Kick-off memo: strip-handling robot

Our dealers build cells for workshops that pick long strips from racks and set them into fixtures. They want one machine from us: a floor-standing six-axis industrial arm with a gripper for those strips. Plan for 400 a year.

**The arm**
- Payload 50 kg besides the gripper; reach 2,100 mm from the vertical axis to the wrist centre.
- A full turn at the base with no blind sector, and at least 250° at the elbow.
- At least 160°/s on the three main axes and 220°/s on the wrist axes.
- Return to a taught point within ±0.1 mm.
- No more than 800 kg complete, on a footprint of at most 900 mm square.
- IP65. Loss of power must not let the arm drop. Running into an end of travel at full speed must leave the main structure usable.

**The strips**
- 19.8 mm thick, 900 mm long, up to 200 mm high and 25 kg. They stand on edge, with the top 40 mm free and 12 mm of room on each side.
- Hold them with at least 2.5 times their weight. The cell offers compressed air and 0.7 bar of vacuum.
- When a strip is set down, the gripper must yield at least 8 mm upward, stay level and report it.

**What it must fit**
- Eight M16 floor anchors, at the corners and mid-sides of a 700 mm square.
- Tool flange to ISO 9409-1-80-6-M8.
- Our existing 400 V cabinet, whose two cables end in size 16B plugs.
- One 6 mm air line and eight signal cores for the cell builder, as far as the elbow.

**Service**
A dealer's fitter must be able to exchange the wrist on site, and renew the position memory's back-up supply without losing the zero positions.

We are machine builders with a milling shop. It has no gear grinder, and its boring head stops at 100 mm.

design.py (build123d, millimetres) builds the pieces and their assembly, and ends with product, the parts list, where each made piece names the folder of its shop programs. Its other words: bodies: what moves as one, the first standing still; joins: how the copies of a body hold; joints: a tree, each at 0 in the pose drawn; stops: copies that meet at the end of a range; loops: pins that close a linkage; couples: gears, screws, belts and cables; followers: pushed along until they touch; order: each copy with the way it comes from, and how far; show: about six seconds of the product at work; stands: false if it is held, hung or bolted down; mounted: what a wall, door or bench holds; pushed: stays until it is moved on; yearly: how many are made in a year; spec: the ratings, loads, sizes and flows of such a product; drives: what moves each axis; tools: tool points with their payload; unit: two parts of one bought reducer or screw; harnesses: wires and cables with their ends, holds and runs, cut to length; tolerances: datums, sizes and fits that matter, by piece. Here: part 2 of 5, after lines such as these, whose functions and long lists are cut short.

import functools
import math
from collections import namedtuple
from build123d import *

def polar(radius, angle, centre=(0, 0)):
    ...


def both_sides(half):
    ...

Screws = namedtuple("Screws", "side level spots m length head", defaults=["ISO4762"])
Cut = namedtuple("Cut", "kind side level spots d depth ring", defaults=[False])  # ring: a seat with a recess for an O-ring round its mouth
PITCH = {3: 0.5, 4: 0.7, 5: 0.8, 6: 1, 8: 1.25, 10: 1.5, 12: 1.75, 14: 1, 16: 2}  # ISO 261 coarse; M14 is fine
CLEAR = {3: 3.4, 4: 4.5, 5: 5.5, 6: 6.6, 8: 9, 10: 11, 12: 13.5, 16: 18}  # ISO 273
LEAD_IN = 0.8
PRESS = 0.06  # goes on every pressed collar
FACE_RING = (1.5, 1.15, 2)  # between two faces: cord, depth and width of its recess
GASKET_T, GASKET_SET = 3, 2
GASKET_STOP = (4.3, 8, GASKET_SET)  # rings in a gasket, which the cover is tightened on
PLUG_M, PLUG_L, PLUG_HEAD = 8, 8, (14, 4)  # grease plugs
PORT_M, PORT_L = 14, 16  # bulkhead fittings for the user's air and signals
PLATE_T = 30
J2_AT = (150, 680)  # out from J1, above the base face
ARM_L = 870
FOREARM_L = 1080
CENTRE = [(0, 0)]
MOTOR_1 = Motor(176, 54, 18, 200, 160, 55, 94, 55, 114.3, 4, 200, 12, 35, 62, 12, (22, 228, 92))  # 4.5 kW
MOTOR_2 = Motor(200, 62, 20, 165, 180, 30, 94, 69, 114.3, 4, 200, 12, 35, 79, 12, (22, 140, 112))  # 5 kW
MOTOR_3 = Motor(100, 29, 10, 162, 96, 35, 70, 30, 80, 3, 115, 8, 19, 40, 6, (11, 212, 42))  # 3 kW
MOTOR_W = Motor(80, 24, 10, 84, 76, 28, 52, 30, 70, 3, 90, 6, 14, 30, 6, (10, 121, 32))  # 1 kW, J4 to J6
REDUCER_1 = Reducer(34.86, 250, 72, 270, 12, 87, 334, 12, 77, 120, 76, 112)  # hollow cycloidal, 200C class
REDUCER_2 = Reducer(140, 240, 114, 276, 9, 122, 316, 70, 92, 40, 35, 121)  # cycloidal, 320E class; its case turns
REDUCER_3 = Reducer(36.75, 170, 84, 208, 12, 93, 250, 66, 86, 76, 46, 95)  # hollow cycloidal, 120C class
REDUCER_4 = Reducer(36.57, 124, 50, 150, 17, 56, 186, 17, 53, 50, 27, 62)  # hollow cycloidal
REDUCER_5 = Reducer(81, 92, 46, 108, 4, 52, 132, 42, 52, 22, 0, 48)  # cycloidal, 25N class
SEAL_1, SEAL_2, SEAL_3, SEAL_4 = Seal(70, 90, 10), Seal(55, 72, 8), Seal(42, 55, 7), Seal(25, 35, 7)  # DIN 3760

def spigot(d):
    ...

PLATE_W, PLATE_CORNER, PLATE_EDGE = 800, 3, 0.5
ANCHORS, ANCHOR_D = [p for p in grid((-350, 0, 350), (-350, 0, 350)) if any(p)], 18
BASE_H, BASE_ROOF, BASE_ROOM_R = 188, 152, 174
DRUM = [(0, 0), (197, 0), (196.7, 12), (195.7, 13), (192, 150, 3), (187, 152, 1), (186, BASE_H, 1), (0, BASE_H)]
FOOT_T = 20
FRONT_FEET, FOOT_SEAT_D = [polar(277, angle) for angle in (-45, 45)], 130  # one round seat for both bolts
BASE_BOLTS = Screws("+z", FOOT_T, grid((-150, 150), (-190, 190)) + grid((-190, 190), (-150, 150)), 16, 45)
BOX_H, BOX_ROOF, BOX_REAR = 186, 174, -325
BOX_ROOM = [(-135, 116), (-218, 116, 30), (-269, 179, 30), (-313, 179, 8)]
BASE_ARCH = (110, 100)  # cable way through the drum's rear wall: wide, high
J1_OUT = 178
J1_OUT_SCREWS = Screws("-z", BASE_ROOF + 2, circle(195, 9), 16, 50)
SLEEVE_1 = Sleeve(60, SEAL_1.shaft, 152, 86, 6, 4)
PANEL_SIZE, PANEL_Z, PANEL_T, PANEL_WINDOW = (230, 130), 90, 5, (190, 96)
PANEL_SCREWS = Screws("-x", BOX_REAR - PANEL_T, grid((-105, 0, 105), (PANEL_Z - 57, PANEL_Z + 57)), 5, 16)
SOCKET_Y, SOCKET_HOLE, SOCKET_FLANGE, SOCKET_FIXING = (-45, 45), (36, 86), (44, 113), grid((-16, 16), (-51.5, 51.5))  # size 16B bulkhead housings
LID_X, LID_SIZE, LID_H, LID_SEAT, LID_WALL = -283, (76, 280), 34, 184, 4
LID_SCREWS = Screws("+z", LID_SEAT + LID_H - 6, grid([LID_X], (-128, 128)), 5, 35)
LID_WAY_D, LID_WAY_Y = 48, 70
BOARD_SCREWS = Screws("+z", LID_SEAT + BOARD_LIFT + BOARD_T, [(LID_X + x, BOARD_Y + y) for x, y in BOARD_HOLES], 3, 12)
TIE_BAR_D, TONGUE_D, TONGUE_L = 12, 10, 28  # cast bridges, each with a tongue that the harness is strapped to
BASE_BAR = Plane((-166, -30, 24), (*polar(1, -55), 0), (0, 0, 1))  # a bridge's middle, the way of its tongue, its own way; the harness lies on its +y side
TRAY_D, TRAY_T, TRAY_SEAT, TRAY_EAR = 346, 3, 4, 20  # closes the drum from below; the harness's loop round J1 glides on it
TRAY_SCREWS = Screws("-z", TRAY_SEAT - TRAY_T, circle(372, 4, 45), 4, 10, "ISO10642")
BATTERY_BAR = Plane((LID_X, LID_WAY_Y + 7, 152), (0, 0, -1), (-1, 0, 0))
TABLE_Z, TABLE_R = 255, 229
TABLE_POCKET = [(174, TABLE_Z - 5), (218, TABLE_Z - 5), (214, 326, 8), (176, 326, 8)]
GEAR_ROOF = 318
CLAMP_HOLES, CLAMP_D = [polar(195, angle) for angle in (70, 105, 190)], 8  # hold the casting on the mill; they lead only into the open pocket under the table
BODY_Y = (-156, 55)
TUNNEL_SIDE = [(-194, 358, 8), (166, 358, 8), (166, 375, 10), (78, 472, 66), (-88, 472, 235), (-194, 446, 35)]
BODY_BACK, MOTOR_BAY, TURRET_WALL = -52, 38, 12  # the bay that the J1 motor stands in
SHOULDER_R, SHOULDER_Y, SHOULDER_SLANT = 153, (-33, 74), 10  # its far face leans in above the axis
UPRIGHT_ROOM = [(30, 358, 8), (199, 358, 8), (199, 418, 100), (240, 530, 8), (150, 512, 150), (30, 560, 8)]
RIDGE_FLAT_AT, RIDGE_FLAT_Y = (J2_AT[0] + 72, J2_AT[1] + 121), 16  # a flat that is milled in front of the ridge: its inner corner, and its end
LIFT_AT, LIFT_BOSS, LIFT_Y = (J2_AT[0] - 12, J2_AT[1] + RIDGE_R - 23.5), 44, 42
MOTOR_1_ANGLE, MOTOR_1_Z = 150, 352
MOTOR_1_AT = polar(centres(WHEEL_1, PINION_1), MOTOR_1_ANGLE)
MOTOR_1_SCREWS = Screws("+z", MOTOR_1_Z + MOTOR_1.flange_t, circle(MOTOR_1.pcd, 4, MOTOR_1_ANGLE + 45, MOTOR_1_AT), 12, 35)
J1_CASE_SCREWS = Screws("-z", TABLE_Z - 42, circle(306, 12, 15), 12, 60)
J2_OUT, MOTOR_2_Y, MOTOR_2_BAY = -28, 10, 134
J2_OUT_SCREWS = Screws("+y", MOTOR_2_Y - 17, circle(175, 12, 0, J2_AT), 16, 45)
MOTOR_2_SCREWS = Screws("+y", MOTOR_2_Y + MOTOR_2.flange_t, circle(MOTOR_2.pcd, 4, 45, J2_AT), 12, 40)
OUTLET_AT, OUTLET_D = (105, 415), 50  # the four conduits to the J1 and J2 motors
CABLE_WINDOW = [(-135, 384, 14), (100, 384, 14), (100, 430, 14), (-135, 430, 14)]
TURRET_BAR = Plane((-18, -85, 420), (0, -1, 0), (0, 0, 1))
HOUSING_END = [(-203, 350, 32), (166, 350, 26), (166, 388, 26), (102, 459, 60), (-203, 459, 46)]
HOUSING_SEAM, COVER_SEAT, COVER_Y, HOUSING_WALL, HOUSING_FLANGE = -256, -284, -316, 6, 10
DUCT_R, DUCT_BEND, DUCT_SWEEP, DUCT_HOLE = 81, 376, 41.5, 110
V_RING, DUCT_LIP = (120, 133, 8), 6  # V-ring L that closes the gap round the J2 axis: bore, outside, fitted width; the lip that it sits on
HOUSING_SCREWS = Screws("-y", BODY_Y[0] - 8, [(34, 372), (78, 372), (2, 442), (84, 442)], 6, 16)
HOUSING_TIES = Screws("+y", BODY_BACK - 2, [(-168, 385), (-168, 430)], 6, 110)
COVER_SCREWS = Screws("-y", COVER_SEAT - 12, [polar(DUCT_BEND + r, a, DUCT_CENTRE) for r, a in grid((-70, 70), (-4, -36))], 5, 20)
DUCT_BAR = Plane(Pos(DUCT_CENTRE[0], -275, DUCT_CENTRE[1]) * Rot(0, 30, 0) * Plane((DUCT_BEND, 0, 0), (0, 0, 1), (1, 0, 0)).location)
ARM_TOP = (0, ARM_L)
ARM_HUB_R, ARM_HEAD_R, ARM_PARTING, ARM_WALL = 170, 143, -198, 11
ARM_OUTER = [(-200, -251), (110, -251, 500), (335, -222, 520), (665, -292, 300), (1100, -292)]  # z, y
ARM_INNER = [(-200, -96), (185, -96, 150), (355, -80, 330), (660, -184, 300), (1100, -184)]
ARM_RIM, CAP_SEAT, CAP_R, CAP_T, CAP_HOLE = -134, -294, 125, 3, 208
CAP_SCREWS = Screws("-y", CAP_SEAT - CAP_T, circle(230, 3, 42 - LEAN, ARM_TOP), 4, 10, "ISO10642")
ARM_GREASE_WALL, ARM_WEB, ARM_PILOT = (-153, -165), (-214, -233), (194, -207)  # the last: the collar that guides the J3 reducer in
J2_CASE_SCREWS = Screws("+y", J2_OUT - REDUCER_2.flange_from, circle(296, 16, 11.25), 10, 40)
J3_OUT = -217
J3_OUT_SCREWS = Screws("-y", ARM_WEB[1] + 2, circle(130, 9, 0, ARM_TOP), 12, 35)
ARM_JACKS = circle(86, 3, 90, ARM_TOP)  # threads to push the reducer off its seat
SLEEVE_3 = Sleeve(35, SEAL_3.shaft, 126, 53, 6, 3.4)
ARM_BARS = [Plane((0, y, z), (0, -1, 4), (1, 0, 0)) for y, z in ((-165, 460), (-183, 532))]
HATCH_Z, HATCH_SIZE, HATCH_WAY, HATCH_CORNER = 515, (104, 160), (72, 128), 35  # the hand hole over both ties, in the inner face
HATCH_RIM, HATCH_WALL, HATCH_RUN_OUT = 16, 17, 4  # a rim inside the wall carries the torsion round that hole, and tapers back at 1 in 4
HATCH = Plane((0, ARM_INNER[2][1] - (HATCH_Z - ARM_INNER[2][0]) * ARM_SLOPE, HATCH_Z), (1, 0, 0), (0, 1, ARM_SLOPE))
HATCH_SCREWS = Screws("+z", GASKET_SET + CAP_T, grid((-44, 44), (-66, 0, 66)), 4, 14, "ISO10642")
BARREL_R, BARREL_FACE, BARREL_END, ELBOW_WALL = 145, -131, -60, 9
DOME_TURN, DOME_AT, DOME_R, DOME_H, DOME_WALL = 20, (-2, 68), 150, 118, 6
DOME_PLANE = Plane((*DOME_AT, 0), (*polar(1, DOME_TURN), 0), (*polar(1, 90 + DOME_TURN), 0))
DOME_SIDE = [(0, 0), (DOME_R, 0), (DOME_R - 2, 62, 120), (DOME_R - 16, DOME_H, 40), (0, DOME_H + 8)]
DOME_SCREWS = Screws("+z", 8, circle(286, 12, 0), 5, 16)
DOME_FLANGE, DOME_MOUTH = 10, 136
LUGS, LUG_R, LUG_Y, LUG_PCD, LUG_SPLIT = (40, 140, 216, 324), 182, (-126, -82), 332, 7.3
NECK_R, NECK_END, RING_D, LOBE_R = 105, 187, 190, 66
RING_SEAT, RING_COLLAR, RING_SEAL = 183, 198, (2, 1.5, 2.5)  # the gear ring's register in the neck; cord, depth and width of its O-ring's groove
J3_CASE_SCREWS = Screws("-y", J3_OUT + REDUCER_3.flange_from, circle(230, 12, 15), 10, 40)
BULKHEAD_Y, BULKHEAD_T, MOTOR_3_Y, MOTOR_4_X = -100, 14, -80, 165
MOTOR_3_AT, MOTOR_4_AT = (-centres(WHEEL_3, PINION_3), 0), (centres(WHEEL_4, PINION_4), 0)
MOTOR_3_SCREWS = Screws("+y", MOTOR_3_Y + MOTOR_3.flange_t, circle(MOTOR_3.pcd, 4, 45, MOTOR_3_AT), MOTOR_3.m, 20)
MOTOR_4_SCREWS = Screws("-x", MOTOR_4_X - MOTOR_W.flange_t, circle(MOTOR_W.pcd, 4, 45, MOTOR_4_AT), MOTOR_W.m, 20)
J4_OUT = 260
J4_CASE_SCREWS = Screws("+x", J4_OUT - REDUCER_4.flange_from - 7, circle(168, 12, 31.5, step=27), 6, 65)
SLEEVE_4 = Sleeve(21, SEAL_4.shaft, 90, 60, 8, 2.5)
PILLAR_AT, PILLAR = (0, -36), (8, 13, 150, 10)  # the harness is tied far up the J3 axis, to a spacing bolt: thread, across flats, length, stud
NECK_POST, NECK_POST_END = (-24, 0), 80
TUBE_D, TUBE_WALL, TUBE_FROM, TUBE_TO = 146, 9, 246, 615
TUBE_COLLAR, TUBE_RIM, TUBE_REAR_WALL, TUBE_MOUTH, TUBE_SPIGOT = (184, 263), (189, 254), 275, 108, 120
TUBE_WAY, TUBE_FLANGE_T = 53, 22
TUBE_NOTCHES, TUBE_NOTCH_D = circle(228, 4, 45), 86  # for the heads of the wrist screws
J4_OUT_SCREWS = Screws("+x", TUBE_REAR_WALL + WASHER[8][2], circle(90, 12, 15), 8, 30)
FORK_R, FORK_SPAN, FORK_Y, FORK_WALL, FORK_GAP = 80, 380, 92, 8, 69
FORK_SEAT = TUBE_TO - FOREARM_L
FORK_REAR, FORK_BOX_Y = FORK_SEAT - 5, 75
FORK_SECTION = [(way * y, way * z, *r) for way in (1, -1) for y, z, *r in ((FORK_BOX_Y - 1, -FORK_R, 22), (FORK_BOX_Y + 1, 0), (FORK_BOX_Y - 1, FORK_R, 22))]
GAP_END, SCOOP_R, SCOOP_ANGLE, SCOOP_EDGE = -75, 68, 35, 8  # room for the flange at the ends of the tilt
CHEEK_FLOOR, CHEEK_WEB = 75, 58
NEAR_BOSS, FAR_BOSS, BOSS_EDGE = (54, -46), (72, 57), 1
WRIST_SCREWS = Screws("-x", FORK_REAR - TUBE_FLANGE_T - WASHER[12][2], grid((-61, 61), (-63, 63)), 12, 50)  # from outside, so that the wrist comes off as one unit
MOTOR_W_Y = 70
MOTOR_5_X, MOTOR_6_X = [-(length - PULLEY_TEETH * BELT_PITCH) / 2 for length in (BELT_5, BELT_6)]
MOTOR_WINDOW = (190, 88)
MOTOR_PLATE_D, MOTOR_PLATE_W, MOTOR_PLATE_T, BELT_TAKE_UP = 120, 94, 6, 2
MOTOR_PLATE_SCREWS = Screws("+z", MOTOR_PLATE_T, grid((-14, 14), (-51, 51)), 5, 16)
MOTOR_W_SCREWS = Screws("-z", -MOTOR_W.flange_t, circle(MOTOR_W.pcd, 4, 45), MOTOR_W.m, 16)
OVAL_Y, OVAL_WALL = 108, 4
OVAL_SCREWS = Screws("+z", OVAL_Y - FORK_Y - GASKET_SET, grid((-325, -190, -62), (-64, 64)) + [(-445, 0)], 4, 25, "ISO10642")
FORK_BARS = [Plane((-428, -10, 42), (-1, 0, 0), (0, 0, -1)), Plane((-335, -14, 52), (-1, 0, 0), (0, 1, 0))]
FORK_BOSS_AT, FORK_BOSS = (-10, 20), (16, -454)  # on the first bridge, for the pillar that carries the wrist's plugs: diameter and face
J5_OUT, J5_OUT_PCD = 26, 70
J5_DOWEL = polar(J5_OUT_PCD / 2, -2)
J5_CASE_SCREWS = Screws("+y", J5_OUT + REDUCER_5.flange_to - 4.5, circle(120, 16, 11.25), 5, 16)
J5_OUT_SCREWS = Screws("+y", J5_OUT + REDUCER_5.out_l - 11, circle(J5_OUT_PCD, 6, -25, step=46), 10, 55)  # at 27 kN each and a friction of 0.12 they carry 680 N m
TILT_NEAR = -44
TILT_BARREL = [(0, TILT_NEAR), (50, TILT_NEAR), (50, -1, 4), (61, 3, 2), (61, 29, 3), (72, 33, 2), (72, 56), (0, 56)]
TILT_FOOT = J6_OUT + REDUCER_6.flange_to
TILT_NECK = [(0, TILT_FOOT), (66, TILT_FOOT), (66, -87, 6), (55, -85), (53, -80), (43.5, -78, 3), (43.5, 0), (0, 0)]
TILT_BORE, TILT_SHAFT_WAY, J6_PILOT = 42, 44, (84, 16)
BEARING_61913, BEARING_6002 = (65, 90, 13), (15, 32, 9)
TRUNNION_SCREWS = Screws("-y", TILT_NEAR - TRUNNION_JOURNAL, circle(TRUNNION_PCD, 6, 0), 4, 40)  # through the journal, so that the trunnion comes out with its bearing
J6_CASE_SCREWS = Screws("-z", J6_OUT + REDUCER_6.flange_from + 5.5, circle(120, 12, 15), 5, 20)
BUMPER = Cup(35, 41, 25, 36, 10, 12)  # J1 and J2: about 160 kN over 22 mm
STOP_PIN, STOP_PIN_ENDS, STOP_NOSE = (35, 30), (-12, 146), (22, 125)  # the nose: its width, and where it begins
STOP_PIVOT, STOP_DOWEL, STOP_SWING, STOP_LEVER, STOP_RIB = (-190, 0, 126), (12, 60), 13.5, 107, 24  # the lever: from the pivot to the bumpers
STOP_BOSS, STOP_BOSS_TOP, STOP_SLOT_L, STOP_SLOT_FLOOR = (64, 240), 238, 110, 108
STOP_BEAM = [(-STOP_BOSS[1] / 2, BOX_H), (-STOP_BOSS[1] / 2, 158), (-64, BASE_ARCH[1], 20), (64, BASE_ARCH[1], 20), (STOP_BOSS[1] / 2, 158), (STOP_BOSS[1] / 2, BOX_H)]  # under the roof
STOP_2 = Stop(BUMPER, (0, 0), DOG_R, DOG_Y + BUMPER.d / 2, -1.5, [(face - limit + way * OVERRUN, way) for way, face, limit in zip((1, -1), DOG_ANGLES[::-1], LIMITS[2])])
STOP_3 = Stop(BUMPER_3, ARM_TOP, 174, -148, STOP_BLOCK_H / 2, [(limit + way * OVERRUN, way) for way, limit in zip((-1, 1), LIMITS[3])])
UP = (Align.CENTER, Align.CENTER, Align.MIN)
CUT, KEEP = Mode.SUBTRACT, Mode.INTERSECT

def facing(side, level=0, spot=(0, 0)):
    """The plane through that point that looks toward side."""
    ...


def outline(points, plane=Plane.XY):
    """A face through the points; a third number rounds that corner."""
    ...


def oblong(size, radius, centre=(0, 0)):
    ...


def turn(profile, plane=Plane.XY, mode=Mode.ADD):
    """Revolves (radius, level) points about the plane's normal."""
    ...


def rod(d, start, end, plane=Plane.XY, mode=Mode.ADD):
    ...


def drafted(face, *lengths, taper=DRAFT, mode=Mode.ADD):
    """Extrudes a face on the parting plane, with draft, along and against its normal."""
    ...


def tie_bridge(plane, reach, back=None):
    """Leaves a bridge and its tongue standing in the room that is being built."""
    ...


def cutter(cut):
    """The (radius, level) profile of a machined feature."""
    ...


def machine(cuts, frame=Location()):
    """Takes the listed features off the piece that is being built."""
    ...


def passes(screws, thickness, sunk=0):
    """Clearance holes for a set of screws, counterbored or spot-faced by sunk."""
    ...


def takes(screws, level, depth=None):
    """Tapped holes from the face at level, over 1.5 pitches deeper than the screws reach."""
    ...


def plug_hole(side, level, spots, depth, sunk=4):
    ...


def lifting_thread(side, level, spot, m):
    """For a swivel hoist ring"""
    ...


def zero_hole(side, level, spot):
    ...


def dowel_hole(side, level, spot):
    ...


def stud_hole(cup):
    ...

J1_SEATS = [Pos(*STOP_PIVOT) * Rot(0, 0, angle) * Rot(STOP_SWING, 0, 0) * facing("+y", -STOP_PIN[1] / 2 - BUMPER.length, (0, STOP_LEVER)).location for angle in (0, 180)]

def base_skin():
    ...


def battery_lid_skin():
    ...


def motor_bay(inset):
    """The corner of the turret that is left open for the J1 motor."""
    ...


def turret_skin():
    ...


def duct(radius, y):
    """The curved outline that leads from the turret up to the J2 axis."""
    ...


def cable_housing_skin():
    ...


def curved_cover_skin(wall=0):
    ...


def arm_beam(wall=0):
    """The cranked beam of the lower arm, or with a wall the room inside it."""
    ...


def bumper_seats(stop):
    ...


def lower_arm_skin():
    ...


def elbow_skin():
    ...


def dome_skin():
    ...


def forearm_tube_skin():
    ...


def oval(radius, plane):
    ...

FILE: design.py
def fork_gap(wall=0):
    """Cuts the gap between the cheeks and the two scoops at its root."""
    extrude(outline(oblong((400, 2 * (FORK_GAP + wall)), FORK_GAP + wall, (GAP_END - FORK_GAP - wall + 200, 0))), 100, both=True, mode=CUT)
    for way in (1, -1):
        x, z = polar(1, 180 - way * SCOOP_ANGLE)
        rod(2 * (SCOOP_R + wall), 40, 400, Plane((0, 0, 0), (way * z, 0, -way * x), (x, 0, z)), CUT)


@functools.cache
def wrist_fork_skin():
    with BuildPart() as fork:
        extrude(outline(FORK_SECTION, facing("+x", FORK_REAR)), -FORK_SPAN - FORK_REAR)
        extrude(oval(FORK_R, Plane.XZ), FORK_Y, both=True)
        fork_gap()
        fillet(fork.edges().filter_by(GeomType.ELLIPSE).filter_by(lambda edge: abs(edge.center().Z) > FORK_R - 0.1), SCOOP_EDGE)
        rod(2 * NEAR_BOSS[0], NEAR_BOSS[1], -CHEEK_FLOOR, facing("+y"))
        turn([(0, FAR_BOSS[1]), (*FAR_BOSS, BOSS_EDGE), (FAR_BOSS[0], CHEEK_FLOOR), (0, CHEEK_FLOOR)], facing("+y"))
        extrude(outline(oblong((80, 44), 3, (-95, 0)), facing("-y", FORK_GAP + 3)), FORK_GAP + 1 - FAR_BOSS[1])  # web behind the reducer's boss
        drafted(outline(oblong((12, 20), 2, (-81, 0)), facing("+x", FORK_R - 3)), 6, taper=10)  # J5 zero mark
        for y in (-81, 81):
            turn([(0, FORK_R - 4), (8, FORK_R - 4), (7.5, FORK_R + 4), (0, FORK_R + 4)], facing("+z", 0, (-28, y)))
    return fork.part


def oval_cover_skin():
    with BuildPart() as cover:
        drafted(oval(FORK_R, Plane.XY), OVAL_SCREWS.level, taper=3)
        fillet(cover.edges().group_by(Axis.Z)[-1], 9)
    return cover.part


@functools.cache
def tilt_body_skin():
    with BuildPart() as body:
        turn(TILT_BARREL, Plane((0, 0, 0), (-1, 0, 0), (0, 1, 0)))
        turn(TILT_NECK, Plane.XY.rotated((0, 0, 180)))
        drafted(outline(oblong((20, 40), 8, (-24, 6)), facing("+x", 40)), 17, taper=3)  # J5 zero mark
        drafted(outline(oblong((26, 16), 3, (0, -88)), facing("+x", 40)), 27, taper=3)  # J6 zero mark
        drafted(outline(oblong((16, 30), 7, (20, -73)), facing("+x", 25)), 27, taper=3)  # boss on the neck
    return body.part


# ================================================================ floor plate and base
PLATE_PLAN = oblong((PLATE_W, PLATE_W), PLATE_CORNER)
PLATE_CUTS = [Cut("drill", "+z", 0, ANCHORS, ANCHOR_D, PLATE_T), Cut("countersink", "+z", 0, ANCHORS, ANCHOR_D + 2 * PLATE_EDGE, 0), *takes(BASE_BOLTS, 0, PLATE_T)]


def make_floor_plate():
    with BuildPart() as plate:
        extrude(outline(PLATE_PLAN), -PLATE_T)
        chamfer(plate.edges().group_by(Axis.Z)[-1], PLATE_EDGE)
        machine(PLATE_CUTS)
    return plate.part


PANEL_SEAT = oblong((PANEL_SIZE[0] + 2, PANEL_SIZE[1] + 2), 11, (0, PANEL_Z))
LID_POCKET = oblong((LID_SIZE[0] + 2, LID_SIZE[1] + 2), 11, (LID_X, 0))
LOCK_WASHER = (4.3, 8, 1)  # DIN 6798 A, its teeth bite through the paint
EARTH_SCREW = Screws("+z", LOCK_WASHER[2], CENTRE, 4, 6)
PANEL_EARTH = Cut("tap", "+x", BOX_REAR, [(0, PANEL_Z + 38)], EARTH_SCREW.m, PANEL_T)
BASE_EARTH = Cut("tap", "+z", LID_SEAT, [(LID_X + 22, LID_WAY_Y - 30)], EARTH_SCREW.m, LID_SEAT - BOX_ROOF)
ARM_EARTH = Cut("tap", "-y", ARM_WEB[1] - 4, [polar(84, 260, ARM_TOP)], EARTH_SCREW.m, 8)
TURRET_EARTH = Cut("tap", "-y", BODY_BACK - TURRET_WALL, [(-110, 407)], EARTH_SCREW.m, 7)
TRAY_SEATS = Cut("pocket", "-z", 0, TRAY_SCREWS.spots, TRAY_EAR + 12, TRAY_SEAT)
BASE_CUTS = [
    Cut("seat", "+z", BASE_H, CENTRE, REDUCER_1.out_d, BASE_H - J1_OUT),
    Cut("seat", "+z", J1_OUT, CENTRE, SLEEVE_1.collar_d, SLEEVE_1.collar_t, ring=True),
    Cut("pocket", "+z", LID_SEAT, [(LID_X, LID_WAY_Y)], LID_WAY_D, LID_SEAT - BOX_ROOF + 1),
    Cut("pocket", "+z", FOOT_T + 14, FRONT_FEET, FOOT_SEAT_D, 14),
    *passes(BASE_BOLTS, FOOT_T, 3), *passes(J1_OUT_SCREWS, J1_OUT - J1_OUT_SCREWS.level, 3),
    *takes(LID_SCREWS, LID_SEAT, LID_SEAT - BOX_ROOF), *takes(BOARD_SCREWS, LID_SEAT, LID_SEAT - BOX_ROOF), BASE_EARTH,
    *takes(PANEL_SCREWS, BOX_REAR, BOX_ROOM[-1][0] - BOX_REAR), TRAY_SEATS, *takes(TRAY_SCREWS, TRAY_SEAT),
]
BASE_PINS = [zero_hole("+y", DRUM[-2][0] + 0.5, (0, 172)), Cut("ream", "-x", STOP_PIVOT[0] - STOP_BOSS[0] / 2, [STOP_PIVOT[1:]], STOP_DOWEL[0], STOP_BOSS[0])]
STOP_SLOT = oblong((STOP_PIN[0] + 0.6, STOP_SLOT_L), 11, STOP_PIVOT)


@functools.cache
def base_room():
    with BuildPart() as room:
        extrude(outline(both_sides(BOX_ROOM), Plane.XY.offset(-4)), BOX_ROOF + 4)
        rod(2 * BASE_ROOM_R + 34, -5, BASE_H, mode=CUT)
        turn([(0, -4), (BASE_ROOM_R + 2, -4), (BASE_ROOM_R - 2, BASE_ROOF, 12), (SLEEVE_1.bore / 2, BASE_ROOF, 12), (SLEEVE_1.bore / 2, BASE_H + 4), (0, BASE_H + 4)])
        extrude(outline([(-BASE_ARCH[0] / 2, -4), (BASE_ARCH[0] / 2, -4), (BASE_ARCH[0] / 2, BASE_ARCH[1], 25), (-BASE_ARCH[0] / 2, BASE_ARCH[1], 25)], facing("+x", -205)), 60)
        extrude(outline(oblong(PANEL_WINDOW, 10, (0, PANEL_Z)), facing("+x", BOX_REAR - 10)), 30)
        extrude(outline(STOP_BEAM, facing("+x", STOP_PIVOT[0])), STOP_BOSS[0] / 2, both=True, mode=CUT)
        tie_bridge(BASE_BAR, BASE_ARCH[1], TONGUE_D)
        tie_bridge(BATTERY_BAR, 115)
    return room.part


def make_base():
    with BuildPart() as base:
        add(base_skin())
        add(base_room(), mode=CUT)
        extrude(outline(PANEL_SEAT, facing("+x", BOX_REAR)), -10, mode=CUT)
        extrude(outline(LID_POCKET, facing("+z", LID_SEAT)), 10, mode=CUT)
        extrude(outline(STOP_SLOT, facing("+z", BASE_H)), STOP_SLOT_FLOOR - BASE_H, mode=CUT)
        machine(BASE_CUTS + BASE_PINS)
        for seat in J1_SEATS:
            machine([stud_hole(BUMPER)], seat)
    return base.part


TRAY = facing("-z", TRAY_SEAT)
TRAY_CUTS = passes(TRAY_SCREWS, TRAY_T)


def make_harness_tray():
    with BuildPart() as tray:
        with BuildSketch():
            Circle(TRAY_D / 2)
            for spot in TRAY_SCREWS.spots[:2]:
                SlotCenterPoint((0, 0), spot, TRAY_EAR)
        extrude(amount=TRAY_T)
        machine(TRAY_CUTS, TRAY.location.inverse())
    return tray.part


STOP_PIN_EYE = Cut("drill", "+x", STOP_PIN[0] / 2, CENTRE, STOP_DOWEL[0] + 0.2, STOP_PIN[0])
STOP_PIN_NOTCHES = [oblong((22, STOP_PIN[1] + 24), 11, (way * (STOP_NOSE[0] / 2 + 11), 0)) for way in (-1, 1)]


def make_stop_pin():
    foot, tip = STOP_PIN_ENDS
    with BuildPart() as pin:
        with Locations((0, 0, foot)):
            Box(*STOP_PIN, tip - foot, align=UP)
        for notch in STOP_PIN_NOTCHES:
            extrude(outline(notch, Plane.XY.offset(tip)), STOP_NOSE[1] - tip, mode=CUT)
        machine([STOP_PIN_EYE])
    return pin.part


STUD_RELIEF = 2.5


def stud_side(cup):
    """From the stud's tip to its shoulder."""
    r, neck = cup.m / 2, cup.m / 2 - 0.8 * PITCH[cup.m]
    return [(r - 1, -cup.stud), (r, 1 - cup.stud), (r, -STUD_RELIEF), (neck, -STUD_RELIEF), (neck, 0)]


def bumper_eye(cup):
    """Takes the bar that tightens the bumper, and starts its first fold."""
    return Cut("drill", "+x", cup.d / 2, [(0, cup.length - 8)], 4, cup.d)


def make_bumper(cup):
    with BuildPart() as bumper:
        turn([(0, -cup.stud), *stud_side(cup), (cup.d / 2, 0), (cup.d / 2, cup.length), (0, cup.length)], Plane.XY.rotated((0, 0, 90)))
        rod(cup.bore, cup.length - cup.deep, cup.length, Plane.XY.rotated((0, 0, 90)), CUT)
        machine([bumper_eye(cup)])
    return bumper.part


PANEL = facing("+x", BOX_REAR - PANEL_T, (0, PANEL_Z))
SOCKET_SCREWS = Screws("-x", BOX_REAR - PANEL_T - 4, [(y + a, PANEL_Z + b) for y in SOCKET_Y for a, b in SOCKET_FIXING], 4, 8)
PANEL_PORTS = Cut("tap", "-x", BOX_REAR - PANEL_T, [(0, PANEL_Z - 30), (0, PANEL_Z - 4)], PORT_M, PANEL_T)
PANEL_CUTS = [*passes(PANEL_SCREWS, PANEL_T), PANEL_PORTS, Cut("tap", "-x", BOX_REAR - PANEL_T, SOCKET_SCREWS.spots + PANEL_EARTH.spots, SOCKET_SCREWS.m, PANEL_T)]


def make_connector_plate():
    with BuildPart() as plate:
        with BuildSketch():
            RectangleRounded(*PANEL_SIZE, 10)
            with Locations(*[(y, 0) for y in SOCKET_Y]):
                RectangleRounded(*SOCKET_HOLE, 3, mode=CUT)
        extrude(amount=PANEL_T)
        machine(PANEL_CUTS, PANEL.location.inverse())
    return plate.part


LID = Pos(LID_X, 0, LID_SEAT)
LID_CUTS = passes(LID_SCREWS, LID_SCREWS.level - LID_SEAT, 7)


def battery_lid_room():
    with BuildPart() as room:
        drafted(outline(oblong([s - 2 * LID_WALL for s in LID_SIZE], 6)), LID_H - LID_WALL, taper=2)
        fillet(room.edges().group_by(Axis.Z)[-1], 3)
        for x, y in LID_SCREWS.spots:
            drafted(outline(oblong((18, 30), 8.9, (0, y + math.copysign(6, y))), Plane.XY.offset(LID_H)), -LID_H, taper=2, mode=CUT)
    return room.part


def make_battery_lid():
    with BuildPart() as lid:
        add(battery_lid_skin())
        add(battery_lid_room(), mode=CUT)
        machine(LID_CUTS, LID.inverse())
    return lid.part


def sleeve_sides(sleeve):
    """Its outside and its bore, each from the tip to the collar."""
    r, bore, collar, tip, back = sleeve.d / 2, sleeve.bore / 2, (sleeve.collar_d + PRESS) / 2, sleeve.length, -sleeve.collar_t
    return [(r - sleeve.lead / 2, tip), (r, tip - sleeve.lead), (r, 0), (collar, 0), (collar, back + LEAD_IN), (collar - LEAD_IN, back)], [(bore + 0.3, tip), (bore, tip - 1), (bore, back + 3), (bore + 2, back)]


def make_cable_sleeve(sleeve):
    """Lines a hollow reducer, so that the harness meets neither grease nor the fast input."""
    with BuildPart() as tube:
        outside, inside = sleeve_sides(sleeve)
        turn(outside + inside[::-1])
    return tube.part


# ================================================================ turret
# Grease goes in on one side of each reducer and leaves on the other; every plug is reached from outside or under a cover
J1_INLET = plug_hole("+z", 344, [(58, 106)], 344 - GEAR_ROOF, 6)
RIDGE_FLAT = oblong((40, 70), 7.5, (RIDGE_FLAT_AT[0] + 20, RIDGE_FLAT_AT[1] + 35))
TURRET_PINS = [zero_hole("+y", TABLE_R - 0.5, (0, 270)), zero_hole("-x", J2_AT[0] - SHOULDER_R, (-15, J2_AT[1]))]

TURRET_CUTS = [
    Cut("seat", "-z", TABLE_Z, CENTRE, REDUCER_1.case_d, REDUCER_1.case_to - REDUCER_1.flange_to + 1),
    Cut("seat", "-z", GEAR_ROOF, CENTRE, SEAL_1.d, SEAL_1.width + 2),
    Cut("pocket", "-z", GEAR_ROOF + SEAL_1.width + 2, CENTRE, SEAL_1.shaft + 4, 7),
    *takes(J1_CASE_SCREWS, TABLE_Z), Cut("drill", "-z", TABLE_POCKET[-1][1], CLAMP_HOLES, CLAMP_D, 18),
    Cut("seat", "+z", MOTOR_1_Z, [MOTOR_1_AT], MOTOR_1.pilot_d, MOTOR_1.pilot_h + 1, ring=True),
    Cut("pocket", "+z", MOTOR_1_Z - MOTOR_1.pilot_h - 1, [MOTOR_1_AT], 68, 76),
    *takes(MOTOR_1_SCREWS, MOTOR_1_Z), *J1_INLET,
    Cut("seat", "-y", SHOULDER_Y[0], [J2_AT], REDUCER_2.out_d, J2_OUT - SHOULDER_Y[0]),
    Cut("seat", "-y", J2_OUT, [J2_AT], SEAL_2.d, SEAL_2.width + 2, ring=True),
    Cut("pocket", "-y", J2_OUT + SEAL_2.width + 2, [J2_AT], SEAL_2.shaft + 7, 34),
    *takes(HOUSING_SCREWS, BODY_Y[0], TURRET_WALL), Cut("drill", "-y", BODY_Y[0], HOUSING_TIES.spots, CLEAR[HOUSING_TIES.m], TURRET_WALL),
    Cut("seat", "+y", MOTOR_2_Y, [J2_AT], MOTOR_2.pilot_d, MOTOR_2.pilot_h + 1, ring=True),
    *passes(J2_OUT_SCREWS, J2_OUT_SCREWS.level - J2_OUT, MOTOR_2_Y - J2_OUT_SCREWS.level), *takes(MOTOR_2_SCREWS, MOTOR_2_Y),
    *passes(HOUSING_TIES, TURRET_WALL - 2, 2), Cut("pocket", "+y", SHOULDER_Y[1], [OUTLET_AT], OUTLET_D, TURRET_WALL + 3),
    Cut("sink", "+y", LIFT_Y, [LIFT_AT], 36, 8), lifting_thread("+y", LIFT_Y, LIFT_AT, 16),
]


@functools.cache
def turret_room():
    with BuildPart() as room:
        extrude(outline(TUNNEL_SIDE, facing("-y", BODY_Y[1] - TURRET_WALL)), BODY_Y[1] - BODY_Y[0] - 2 * TURRET_WALL)
        extrude(motor_bay(TURRET_WALL), 250, mode=CUT)
        extrude(outline(UPRIGHT_ROOM, facing("-y", SHOULDER_Y[1] - TURRET_WALL - 2)), SHOULDER_Y[1] - SHOULDER_Y[0] - 2 * TURRET_WALL - 4)
        extrude(outline(CABLE_WINDOW, facing("-y", BODY_Y[0] + TURRET_WALL + 1)), TURRET_WALL + 6)
        tie_bridge(TURRET_BAR, 65)
        gear_room = REDUCER_1.case_d / 2 - 4
        turn([(0, TABLE_Z - 5), (gear_room, TABLE_Z - 5), (gear_room, GEAR_ROOF, 4), (24, GEAR_ROOF), (24, 362), (0, 362)])
        turn(TABLE_POCKET)
        extrude(outline(oblong((64, STOP_RIB), 1, (-STOP_PIVOT[0], 0)), Plane.XY.offset(TABLE_Z - 5)), 80, mode=CUT)
    return room.part


def make_turret():
    with BuildPart() as turret:
        add(turret_skin())
        add(turret_room(), mode=CUT)
        extrude(outline(RIDGE_FLAT, facing("-y", RIDGE_FLAT_Y)), RIDGE_FLAT_Y - SHOULDER_Y[0], mode=CUT)
        machine([*TURRET_CUTS, *TURRET_PINS, TURRET_EARTH])
    return turret.part


# ================================================================ cable housing and curved cover
HOUSING_CLAMPS = Cut("drill", "-y", COVER_SEAT, COVER_SCREWS.spots[:3], 4.2, HOUSING_SEAM - COVER_SEAT)  # these cores go right through, and hold it on the mill
HOUSING_CUTS = [*passes(HOUSING_SCREWS, BODY_Y[0] - HOUSING_SCREWS.level, 3), *takes(COVER_SCREWS, COVER_SEAT), *takes(HOUSING_TIES, BODY_Y[0], HOUSING_FLANGE)]
COVER_CUTS = passes(COVER_SCREWS, COVER_SEAT - COVER_SCREWS.level, 22)


@functools.cache
def cable_housing_room():
    inner_face = BODY_Y[0] - HOUSING_FLANGE
    with BuildPart() as room:
        with BuildSketch(facing("-y", inner_face)):
            add(outline(HOUSING_END))
            offset(amount=-HOUSING_WALL)
        extrude(amount=inner_face - COVER_SEAT - 3 - HOUSING_WALL)
        fillet(room.edges().group_by(Axis.Y)[0], 17)
        extrude(duct(DUCT_R - HOUSING_WALL - 1, HOUSING_SEAM - HOUSING_WALL), 26)
        extrude(outline(CABLE_WINDOW, facing("-y", BODY_Y[0] + 4)), HOUSING_FLANGE + 5)
        rod(DUCT_HOLE, HOUSING_SEAM + DUCT_LIP, HOUSING_SEAM - 10, facing("+y", 0, J2_AT))
        for spot in COVER_SCREWS.spots:
            rod(17, HOUSING_SEAM - HOUSING_WALL, COVER_SEAT - 5, facing("+y", 0, spot), CUT)
        tie_bridge(DUCT_BAR, DUCT_R)
    return room.part


def make_cable_housing():
    with BuildPart() as housing:
        add(cable_housing_skin())
        add(cable_housing_room(), mode=CUT)
        machine([*HOUSING_CUTS, HOUSING_CLAMPS])
    return housing.part


def curved_cover_room():
    with BuildPart() as room:
        add(curved_cover_skin(5))
        for spot in COVER_SCREWS.spots:
            turn([(0, -1), (9, -1), (10.5, 35), (0, 35)], facing("-y", COVER_SEAT, spot), CUT)
    return room.part


def make_curved_cover():
    with BuildPart() as cover:
        add(curved_cover_skin())
        add(curved_cover_room(), mode=CUT)
        machine(COVER_CUTS)
    return cover.part


# ================================================================ lower arm
ARM_FLANGE_SEAT = J2_OUT - REDUCER_2.flange_to
J2_INLET = [Cut(kind, "-x", 1 - ARM_HUB_R, [(ARM_GREASE_WALL[0] - 1, 0)], d, depth) for kind, d, depth in (("blind", 6.8, 48), ("tap", PLUG_M, PLUG_L + 3))]
J3_OUTLET = plug_hole("-y", J3_OUT + 1, [polar(47, 20, ARM_TOP)], 30, 1)
J3_DOWEL = polar(65, 60, ARM_TOP)
V_RING_TRACK = Cut("pocket", "-y", ARM_OUTER[0][1], CENTRE, V_RING[1] + 7, HOUSING_SEAM + V_RING[2] - ARM_OUTER[0][1])
ARM_PINS = [zero_hole("-x", 1.5 - ARM_HUB_R, (-114, 0)), zero_hole("-x", -ARM_HEAD_R, (-150, ARM_L))]
HATCH_TAPS = takes(HATCH_SCREWS, 0, ARM_WALL)
ARM_CUTS = [
    Cut("pocket", "+y", ARM_INNER[0][1] + 2, CENTRE, REDUCER_2.flange_d + 2, ARM_INNER[0][1] + 2 - ARM_FLANGE_SEAT),
    Cut("seat", "+y", ARM_FLANGE_SEAT, CENTRE, REDUCER_2.case_d, REDUCER_2.case_to - REDUCER_2.flange_to + 1),
    *takes(J2_CASE_SCREWS, ARM_FLANGE_SEAT),
    Cut("pocket", "+y", ARM_PILOT[1] + 2, [ARM_TOP], ARM_PILOT[0] + 4, 2),
    Cut("seat", "+y", ARM_PILOT[1], [ARM_TOP], REDUCER_3.out_d, ARM_PILOT[1] - J3_OUT),
    Cut("seat", "+y", J3_OUT, [ARM_TOP], SLEEVE_3.collar_d, SLEEVE_3.collar_t, ring=True),
    *passes(J3_OUT_SCREWS, J3_OUT - J3_OUT_SCREWS.level, 3), *takes(CAP_SCREWS, CAP_SEAT, 9),
    Cut("tap", "+y", J3_OUT, ARM_JACKS, 8, 19), ARM_EARTH._replace(kind="sink", d=16, depth=3), ARM_EARTH,
    dowel_hole("+y", J3_OUT, J3_DOWEL), Cut("drill", "+y", J3_OUT, J3_OUTLET[0].spots, J3_OUTLET[0].d, J3_OUT - ARM_WEB[1]), *J2_INLET,
    lifting_thread("-x", 1.4 - ARM_HUB_R, (-134, 0), 12), lifting_thread("-x", -0.3 - ARM_HEAD_R, (sum(ARM_WEB) / 2, ARM_L), 12),
]


@functools.cache
def lower_arm_room():
    with BuildPart() as room:
        add(arm_beam(ARM_WALL))
        rod(2 * ARM_HUB_R, ARM_GREASE_WALL[1], 0, facing("+y"), CUT)
        rod(2 * ARM_HEAD_R, ARM_WEB[1], 0, facing("+y", 0, ARM_TOP), CUT)
        rod(13, ARM_EARTH.level - 2, 0, facing("+y", 0, ARM_EARTH.spots[0]), CUT)
        for bar in ARM_BARS:
            tie_bridge(bar, 120)
        rim = ((-HATCH_WALL, HATCH_RIM), (0, HATCH_RIM + HATCH_RUN_OUT * HATCH_WALL))
        loft([outline(oblong([s + 2 * wider for s in HATCH_WAY], HATCH_CORNER + wider), HATCH.offset(level)) for level, wider in rim], ruled=True, mode=CUT)
        extrude(outline(oblong(HATCH_WAY, HATCH_CORNER), HATCH.offset(1)), HATCH_WALL + 4, dir=(0, -1, 0))
        turn([(0, -285), (DUCT_HOLE / 2 - 1, -285), (DUCT_HOLE / 2 + 1, -230), (0, -230)], facing("+y"))
        way = SLEEVE_3.bore / 2
        turn([(0, -325), (CAP_HOLE / 2 - 1, -325), (CAP_HOLE / 2 + 1, -270), (way + 12, -270), (way + 12, ARM_WEB[1] - 1), (way, ARM_WEB[1] + 9, 4), (way, ARM_WEB[0]), (0, ARM_WEB[0])], facing("+y", 0, ARM_TOP))
    return room.part


@functools.cache
def lower_arm_body():
    """The arm with the wells that its two reducers lie in."""
    flange, case, head = REDUCER_2.flange_d / 2 - 2, REDUCER_2.case_d / 2 - 3, REDUCER_3.flange_d / 2 + 3
    with BuildPart() as arm:
        add(lower_arm_skin())
        turn([(0, ARM_GREASE_WALL[0]), (case - 1, ARM_GREASE_WALL[0], 2), (case, ARM_FLANGE_SEAT + 3), (flange - 1, ARM_FLANGE_SEAT + 3, 3), (flange, -95), (flange + 6, -95), (flange + 7, -50), (0, -50)], facing("+y"), CUT)
        seat, outside, top = REDUCER_3.out_d / 2 - 3, ARM_PILOT[0] / 2, ARM_PILOT[1] + 2
        collar = [(seat - 1, ARM_WEB[0]), (seat, top), (outside, top), (outside + 2, ARM_WEB[0])]
        turn([(0, ARM_WEB[0]), *collar, (head - 17, ARM_WEB[0], 8), (head, -180, 20), (head + 2, ARM_RIM + 5), (0, ARM_RIM + 5)], facing("+y", 0, ARM_TOP), CUT)
    return arm.part


def make_lower_arm():
    with BuildPart() as arm:
        add(lower_arm_body())
        add(lower_arm_room(), mode=CUT)
        machine([*ARM_CUTS, V_RING_TRACK, *ARM_PINS])
        machine(HATCH_TAPS, HATCH.location)
        for stop in (STOP_2, STOP_3):
            for seat in bumper_seats(stop):
                machine([stud_hole(stop.cup)], seat)
    return arm.part


CAP = facing("-y", CAP_SEAT, ARM_TOP)
CAP_CUTS = passes(CAP_SCREWS, CAP_T)


def make_elbow_cap():
    with BuildPart() as cap:
        Cylinder(CAP_R, CAP_T, align=UP)
        machine(CAP_CUTS, CAP.location.inverse())
    return cap.part


HATCH_CUTS = passes(HATCH_SCREWS, CAP_T)


def make_arm_hatch():
    with BuildPart() as hatch:
        extrude(outline(oblong(HATCH_SIZE, 15), Plane.XY.offset(GASKET_SET)), CAP_T)
        machine(HATCH_CUTS)
    return hatch.part


def make_hatch_gasket():
    with BuildPart() as gasket:
        with BuildSketch():
            RectangleRounded(*HATCH_SIZE, 15)
            RectangleRounded(*[s - 2 for s in HATCH_WAY], HATCH_CORNER - 1, mode=CUT)
            with Locations(*HATCH_SCREWS.spots):
                Circle(GASKET_STOP[1] / 2, mode=CUT)
        extrude(amount=GASKET_T)
    return gasket.part


# ================================================================ elbow
J3_INLET = plug_hole("-z", 1 - BARREL_R, [(0, -112)], BARREL_R - REDUCER_3.case_d / 2 + 3)
ELBOW_PORTS = Cut("tap", "-z", 1 - BARREL_R, [(0, -45), (0, -15)], PORT_M, ELBOW_WALL)
ELBOW_PINS = [zero_hole("-x", -BARREL_R, (-115, 0)), zero_hole("-z", -NECK_R, (174, 0))]
MOTOR_3_PAD, MOTOR_4_PAD = oblong((MOTOR_3.size,) * 2, 12, MOTOR_3_AT), 104
MOTOR_4_RING = Cut("back", "+x", MOTOR_4_X, [MOTOR_4_AT], MOTOR_W.pilot_d + 2 * FACE_RING[2], FACE_RING[1])
ELBOW_CUTS = [
    Cut("seat", "-y", BARREL_FACE, CENTRE, REDUCER_3.case_d, REDUCER_3.case_to - REDUCER_3.flange_to + 1),
    Cut("seat", "-y", BULKHEAD_Y, CENTRE, SEAL_3.d, SEAL_3.width + 1),
    Cut("pocket", "-y", BULKHEAD_Y + SEAL_3.width + 1, CENTRE, SEAL_3.shaft + 1, 14),
    *takes(J3_CASE_SCREWS, BARREL_FACE),
    Cut("drill", "-y", LUG_Y[0], [polar(LUG_PCD / 2, a + b) for a in LUGS for b in (-LUG_SPLIT, LUG_SPLIT)], 12, 30),
    Cut("bore", "+y", MOTOR_3_Y, [MOTOR_3_AT], MOTOR_3.pilot_d, MOTOR_3.pilot_h + 1), Cut("pocket", "+y", MOTOR_3_Y, [MOTOR_3_AT], MOTOR_3.pilot_d + 2 * FACE_RING[2], FACE_RING[1]),
    Cut("pocket", "+y", MOTOR_3_Y - MOTOR_3.pilot_h - 1, [MOTOR_3_AT], 40, 17),
    *takes(MOTOR_3_SCREWS, MOTOR_3_Y), Cut("sink", "+y", MOTOR_3_Y, [PILLAR_AT], 20, 2), Cut("tap", "+y", MOTOR_3_Y, [PILLAR_AT], PILLAR[0], PILLAR[3] + 2),
    *J3_INLET, ELBOW_PORTS._replace(kind="sink", d=22, depth=5), ELBOW_PORTS,
    Cut("seat", "+x", NECK_END, CENTRE, RING_COLLAR, NECK_END - RING_SEAT),
    Cut("bore", "+x", RING_SEAT, [MOTOR_4_AT], MOTOR_W.pilot_d, RING_SEAT - MOTOR_4_X + 4),
    Cut("seat", "+x", RING_SEAT, CENTRE, SEAL_4.d, SEAL_4.width + 1),
    Cut("pocket", "+x", RING_SEAT - SEAL_4.width - 1, CENTRE, SEAL_4.shaft + 2, 14),
    MOTOR_4_RING, Cut("tap", "+x", RING_SEAT, MOTOR_4_SCREWS.spots, MOTOR_4_SCREWS.m, RING_SEAT - MOTOR_4_X), *takes(J4_CASE_SCREWS, RING_SEAT, RING_SEAT - MOTOR_4_X),
]
DOME_TAPS = takes(DOME_SCREWS, 0)
DOME_CUTS = passes(DOME_SCREWS, DOME_SCREWS.level, DOME_FLANGE - DOME_SCREWS.level)


@functools.cache
def elbow_room():
    inside, wall_x = BARREL_R - ELBOW_WALL, MOTOR_4_X + 2
    with BuildPart() as room:
        with BuildSketch(Plane((0, BARREL_END, 0), (-1, 0, 0), (0, 1, 0))):
            Circle(inside)
        with BuildSketch(Plane(DOME_PLANE.origin + DOME_PLANE.z_dir * 4, -DOME_PLANE.x_dir, DOME_PLANE.z_dir)):
            Circle(DOME_MOUTH)
        loft(ruled=True)
        turn([(0, BULKHEAD_Y + BULKHEAD_T), (inside, BULKHEAD_Y + BULKHEAD_T, 4), (inside, BARREL_END), (0, BARREL_END)], Plane((0, 0, 0), (-1, 0, 0), (0, 1, 0)))
        turn([(0, 60), (78, 60), (80, 125, 10), (NECK_R - ELBOW_WALL, 148, 10), (NECK_R - ELBOW_WALL, wall_x, 4), (0, wall_x)], facing("+x").rotated((180, 0, 0)))
        loft([outline(oblong((size, size), radius, MOTOR_4_AT), facing("+x", x)) for x, size, radius in ((116, MOTOR_W.size + 4, 14), (wall_x, MOTOR_4_PAD + 10, 54))], ruled=True)
        turn([(0, BARREL_FACE - 4), (REDUCER_3.case_d / 2 - 3, BARREL_FACE - 4), (REDUCER_3.case_d / 2 - 3, BULKHEAD_Y, 5), (0, BULKHEAD_Y)], facing("+y"))
        extrude(outline(MOTOR_3_PAD, facing("-y", MOTOR_3_Y)), BULKHEAD_T, mode=CUT)
        for spot in DOME_SCREWS.spots[4:9]:  # bosses where the wall falls away from the dome's seat
            rod(11, -14, 5, DOME_PLANE.shift_origin(DOME_PLANE.from_local_coords(spot)), CUT)
        rod(MOTOR_4_PAD, MOTOR_4_X, NECK_END, facing("+x", 0, MOTOR_4_AT), CUT)
        rod(18, BULKHEAD_Y + 5, MOTOR_3_Y + 2, facing("+y", 0, PILLAR_AT), CUT)
        rod(TIE_BAR_D, NECK_POST_END, NECK_END, facing("+x", 0, NECK_POST), CUT)
    return room.part


def make_elbow_housing():
    with BuildPart() as elbow:
        add(elbow_skin())
        add(elbow_room(), mode=CUT)
        machine(ELBOW_CUTS + ELBOW_PINS)
        machine(DOME_TAPS, DOME_PLANE.location)
    return elbow.part


def dome_room():
    with BuildPart() as room:
        turn([(max(r - DOME_WALL, 0), max(z - DOME_WALL, 0), *(e - DOME_WALL for e in edge)) for r, z, *edge in DOME_SIDE], Plane.XY.rotated((0, 0, 195)))
        for spot in DOME_SCREWS.spots:
            turn([(0, -1), (10.5, -1), (14.5, DOME_H + 10), (0, DOME_H + 10)], Plane((*spot, 0), (*spot, 0), (0, 0, 1)), CUT)
    return room.part


def make_elbow_dome():
    with BuildPart() as dome:
        add(dome_skin())
        add(dome_room(), mode=CUT)
        machine(DOME_CUTS)
    return dome.part


RING = facing("+x", RING_SEAT)
RING_L = J4_OUT - REDUCER_4.flange_to - RING_SEAT
COLLAR_R, COLLAR_T, COLLAR_EDGE = spigot(RING_COLLAR) / 2, NECK_END - RING_SEAT, 0.4
RING_OUTSIDE = [(RING_D / 2 - 1, RING_L), (RING_D / 2, RING_L - 1), (RING_D / 2, COLLAR_T),
                (COLLAR_R - COLLAR_EDGE, COLLAR_T), (COLLAR_R, COLLAR_T - COLLAR_EDGE), (COLLAR_R, COLLAR_EDGE), (COLLAR_R - COLLAR_EDGE, 0)]
RING_INSIDE = [(r, RING_L + level) for r, level in cutter(Cut("seat", "+z", 0, CENTRE, REDUCER_4.case_d, RING_L, ring=True))[1:-1]]
J4_INLET = plug_hole("+y", 85, [(RING_SEAT + RING_L / 2 + 1, -25)], 16, 10)
RING_CUTS = [Cut("drill", "+x", RING_SEAT + RING_L, J4_CASE_SCREWS.spots, CLEAR[J4_CASE_SCREWS.m], RING_L), *J4_INLET]


def ring_seal_line(wider=0):
    """The O-ring in the gear ring's back runs inside the screws, and round the motor's pilot."""
    with BuildSketch() as line:
        Circle(REDUCER_4.case_d / 2 + 3 + wider)
        with Locations(Location(MOTOR_4_AT, 180)):
            Circle(MOTOR_W.pilot_d / 2 + 3 + wider)
        fillet([v for v in line.vertices() if abs(v.Y) > 1], 6 - wider)
    return line.sketch.face()


def make_gear_ring():
    """Encloses the J4 spur stage, and centres the reducer on the neck."""
    _, deep, wide = RING_SEAL
    with BuildPart() as ring:
        turn(RING_OUTSIDE + RING_INSIDE[::-1])
        extrude(ring_seal_line(wide / 2) - ring_seal_line(-wide / 2), deep, mode=CUT)
        machine(RING_CUTS, RING.location.inverse())
    return ring.part


def make_ring_seal(line):
    path = line.outer_wire()
    with BuildPart() as seal:
        with BuildSketch(Plane(path @ 0, z_dir=path % 0)):
            Circle(RING_SEAL[0] / 2)
        sweep(path=path)
    return seal.part


# ================================================================ forearm and wrist
J4_DOWEL, WRIST_DOWEL = (0, -54), (0, -71)
TUBE_BACK_FACE = Cut("back", "+x", TUBE_REAR_WALL, CENTRE, 110, 4)
TUBE_BORES = [
    Cut("seat", "-x", TUBE_FROM, CENTRE, REDUCER_4.out_d, J4_OUT - TUBE_FROM),
    Cut("seat", "-x", J4_OUT, CENTRE, SLEEVE_4.collar_d, SLEEVE_4.collar_t, ring=True),
    Cut("pocket", "-x", J4_OUT + SLEEVE_4.collar_t, CENTRE, TUBE_WAY, TUBE_REAR_WALL - J4_OUT - SLEEVE_4.collar_t + 3),
]
TUBE_CUTS = [Cut("drill", "-x", J4_OUT, J4_OUT_SCREWS.spots, CLEAR[J4_OUT_SCREWS.m], TUBE_REAR_WALL - J4_OUT + 2),
             Cut("drill", "+x", FOREARM_L + FORK_REAR, WRIST_SCREWS.spots, CLEAR[WRIST_SCREWS.m], TUBE_FLANGE_T),
             dowel_hole("-x", J4_OUT, J4_DOWEL), dowel_hole("+x", FOREARM_L + FORK_REAR, WRIST_DOWEL)]
TUBE_PIN = zero_hole("-z", -TUBE_D / 2, (TUBE_REAR_WALL - 3, 0))
TUBE_NOSE = [(spigot(TUBE_SPIGOT) / 2 - LEAD_IN, TUBE_TO), (spigot(TUBE_SPIGOT) / 2, TUBE_TO - LEAD_IN), (spigot(TUBE_SPIGOT) / 2, FOREARM_L + FORK_REAR)]
TUBE_HEAD_SEATS = Cut("back", "-x", FOREARM_L + FORK_REAR - TUBE_FLANGE_T, TUBE_NOTCHES, 80, 4)


def forearm_tube_room():
    inside, neck = TUBE_D / 2 - TUBE_WALL, TUBE_WAY / 2 - 3
    with BuildPart() as room:
        turn([(0, TUBE_FROM), (neck, TUBE_FROM), (neck, TUBE_REAR_WALL + 2), (inside, TUBE_REAR_WALL + 2, 6), (inside, TUBE_TO - 26, 6), (TUBE_MOUTH / 2, TUBE_TO - 16, 6), (TUBE_MOUTH / 2, TUBE_TO + 4), (0, TUBE_TO + 4)], facing("+x"))
    return room.part


def make_forearm_tube():
    with BuildPart() as tube:
        add(forearm_tube_skin())
        add(forearm_tube_room(), mode=CUT)
        turn([*TUBE_NOSE, (TUBE_D, TUBE_NOSE[-1][1]), (TUBE_D, TUBE_TO)], facing("+x"), CUT)
        machine([*TUBE_BORES, TUBE_BACK_FACE, TUBE_HEAD_SEATS, *TUBE_CUTS, TUBE_PIN])
    return tube.part


def cheek_cuts(side, motor_x):
    """The motor plate's seat and the cover's tapped holes in one cheek."""
    way = int(side[0] + "1")
    return [
        Cut("pocket", side, way * CHEEK_FLOOR, [(motor_x, 0)], MOTOR_PLATE_D + 2 * BELT_TAKE_UP + 1, CHEEK_FLOOR - MOTOR_W_Y),
        Cut("tap", side, way * MOTOR_W_Y, [(motor_x + x, z) for x, z in MOTOR_PLATE_SCREWS.spots], MOTOR_PLATE_SCREWS.m, MOTOR_W_Y - CHEEK_WEB),
        Cut("tap", side, way * FORK_Y, OVAL_SCREWS.spots, OVAL_SCREWS.m, 11),
    ]


J5_FLANGE_SEAT = J5_OUT + REDUCER_5.flange_from
FORK_CUTS = [
    *cheek_cuts("+y", MOTOR_5_X), *cheek_cuts("-y", MOTOR_6_X),
    Cut("pocket", "+y", CHEEK_FLOOR, CENTRE, REDUCER_5.flange_d + 1, CHEEK_FLOOR - J5_FLANGE_SEAT),
    Cut("seat", "+y", J5_FLANGE_SEAT, CENTRE, REDUCER_5.case_d, J5_FLANGE_SEAT - FAR_BOSS[1] + 1),
    Cut("seat", "+y", NEAR_BOSS[1], CENTRE, BEARING_61913[1], CHEEK_FLOOR + NEAR_BOSS[1] + 1),
    *takes(J5_CASE_SCREWS, J5_FLANGE_SEAT, J5_FLANGE_SEAT - FAR_BOSS[1]),
    Cut("seat", "-x", FORK_REAR, CENTRE, TUBE_SPIGOT, FORK_SEAT - FORK_REAR + 0.5, ring=True), *takes(WRIST_SCREWS, FORK_REAR), dowel_hole("-x", FORK_REAR, WRIST_DOWEL),
    Cut("sink", "-x", FORK_BOSS[1], [FORK_BOSS_AT], 20, 2), Cut("tap", "-x", FORK_BOSS[1], [FORK_BOSS_AT], PILLAR[0], PILLAR[3] + 2),
]
FORK_PIN = zero_hole("-z", -FAR_BOSS[0], (0, FAR_BOSS[1] + 5))

@functools.cache
def wrist_fork_room():
    inside = FORK_R - FORK_WALL
    with BuildPart() as room:
        extrude(outline(oblong((2 * CHEEK_WEB, 2 * inside), 12), facing("+x", -432)), 267)
        tie_bridge(FORK_BARS[1], 120)
        fork_gap(FORK_WALL)
        wall_x = FORK_SEAT + 10
        turn([(0, FORK_REAR - 4), (TUBE_MOUTH / 2, FORK_REAR - 4), (TUBE_MOUTH / 2, wall_x), (64, wall_x, 6), (64, -426, 6), (0, -426)], facing("+x"))
        extrude(outline(oblong(MOTOR_WINDOW, 8, ((MOTOR_5_X + MOTOR_6_X) / 2, 0)), Plane.XZ), FORK_Y, both=True)
        for way in (1, -1):
            extrude(oval(inside, facing("-y", way * CHEEK_FLOOR)), -way * (FORK_Y + 4 - CHEEK_FLOOR))
            for x, z in OVAL_SCREWS.spots:
                boss = oblong((14, 30), 7, (x, z + math.copysign(8, z))) if z else oblong((30, 14), 7, (x - 8, 0))
                extrude(outline(boss, facing("-y", way * CHEEK_FLOOR)), -way * 30, mode=CUT)
        tie_bridge(FORK_BARS[0], 120)
        rod(FORK_BOSS[0], FORK_BOSS[1] - 2, FORK_BARS[0].origin.X + 3, facing("+x", 0, FORK_BOSS_AT), CUT)
    return room.part


def make_wrist_fork():
    with BuildPart() as fork:
        add(wrist_fork_skin())
        add(wrist_fork_room(), mode=CUT)
        machine([*FORK_CUTS, FORK_PIN])
    return fork.part


OVAL_CUTS = passes(OVAL_SCREWS, OVAL_SCREWS.level)


def oval_cover_room():
    with BuildPart() as room:
        drafted(oval(FORK_R - FORK_WALL + 1, Plane.XY), OVAL_SCREWS.level - OVAL_WALL, taper=3)
        fillet(room.edges().group_by(Axis.Z)[-1], 3)
        for x, z in OVAL_SCREWS.spots:
            turn([(0, -1), (10, -1), (11, 16), (0, 16)], facing("+z", 0, (x, z + math.copysign(4, z)) if z else (x - 4, 0)), CUT)
    return room.part


def make_oval_cover():
    with BuildPart() as cover:
        add(oval_cover_skin())
        add(oval_cover_room(), mode=CUT)
        machine(OVAL_CUTS)
    return cover.part


def make_oval_gasket():
    with BuildPart() as gasket:
        with BuildSketch():
            add(oval(FORK_R - 0.5, Plane.XY))
            add(oval(FORK_R - FORK_WALL - 2, Plane.XY), mode=CUT)
            with Locations(*OVAL_SCREWS.spots):
                Circle(8)
                Circle(GASKET_STOP[1] / 2, mode=CUT)
        extrude(amount=GASKET_T)
    return gasket.part


MOTOR_PLATE_TAPS = Cut("tap", "+z", MOTOR_PLATE_T, MOTOR_W_SCREWS.spots, MOTOR_W_SCREWS.m, MOTOR_PLATE_T)


def make_motor_plate():
    """Carries a wrist motor; its slots tension the belt."""
    with BuildPart() as plate:
        with BuildSketch():
            Circle(MOTOR_PLATE_D / 2)
            Rectangle(MOTOR_PLATE_W, MOTOR_PLATE_D + 2, mode=KEEP)
            Circle(MOTOR_W.pilot_d / 2 + 0.2, mode=CUT)
            with Locations(*MOTOR_PLATE_SCREWS.spots):
                SlotCenterToCenter(2 * BELT_TAKE_UP, CLEAR[MOTOR_PLATE_SCREWS.m], mode=CUT)
        extrude(amount=MOTOR_PLATE_T)
        machine([MOTOR_PLATE_TAPS])
    return plate.part


J6_PORTS = plug_hole("-x", -38, [(0, -62), (-14, 0)], 20, 14)
TILT_CUTS = [
    Cut("pocket", "+y", TILT_BARREL[-1][1], CENTRE, REDUCER_5.case_d + 4, TILT_BARREL[-1][1] - J5_OUT - 3),
    Cut("seat", "+y", J5_OUT + 3, CENTRE, REDUCER_5.out_d, 3), *takes(J5_OUT_SCREWS, J5_OUT), dowel_hole("+y", J5_OUT, J5_DOWEL),
    Cut("seat", "-z", TILT_FOOT, CENTRE, J6_PILOT[0], J6_PILOT[1] + 1), *takes(J6_CASE_SCREWS, TILT_FOOT),
    Cut("seat", "-y", TILT_NEAR, CENTRE, TILT_BORE, 42), *takes(TRUNNION_SCREWS, TILT_NEAR), *J6_PORTS,
]
TILT_PINS = [zero_hole("-x", -TILT_BARREL[-2][0], (46, 0)), zero_hole("-x", -TILT_NECK[1][0], (0, TILT_FOOT + 6))]  # the second pairs with the flange's dowel hole
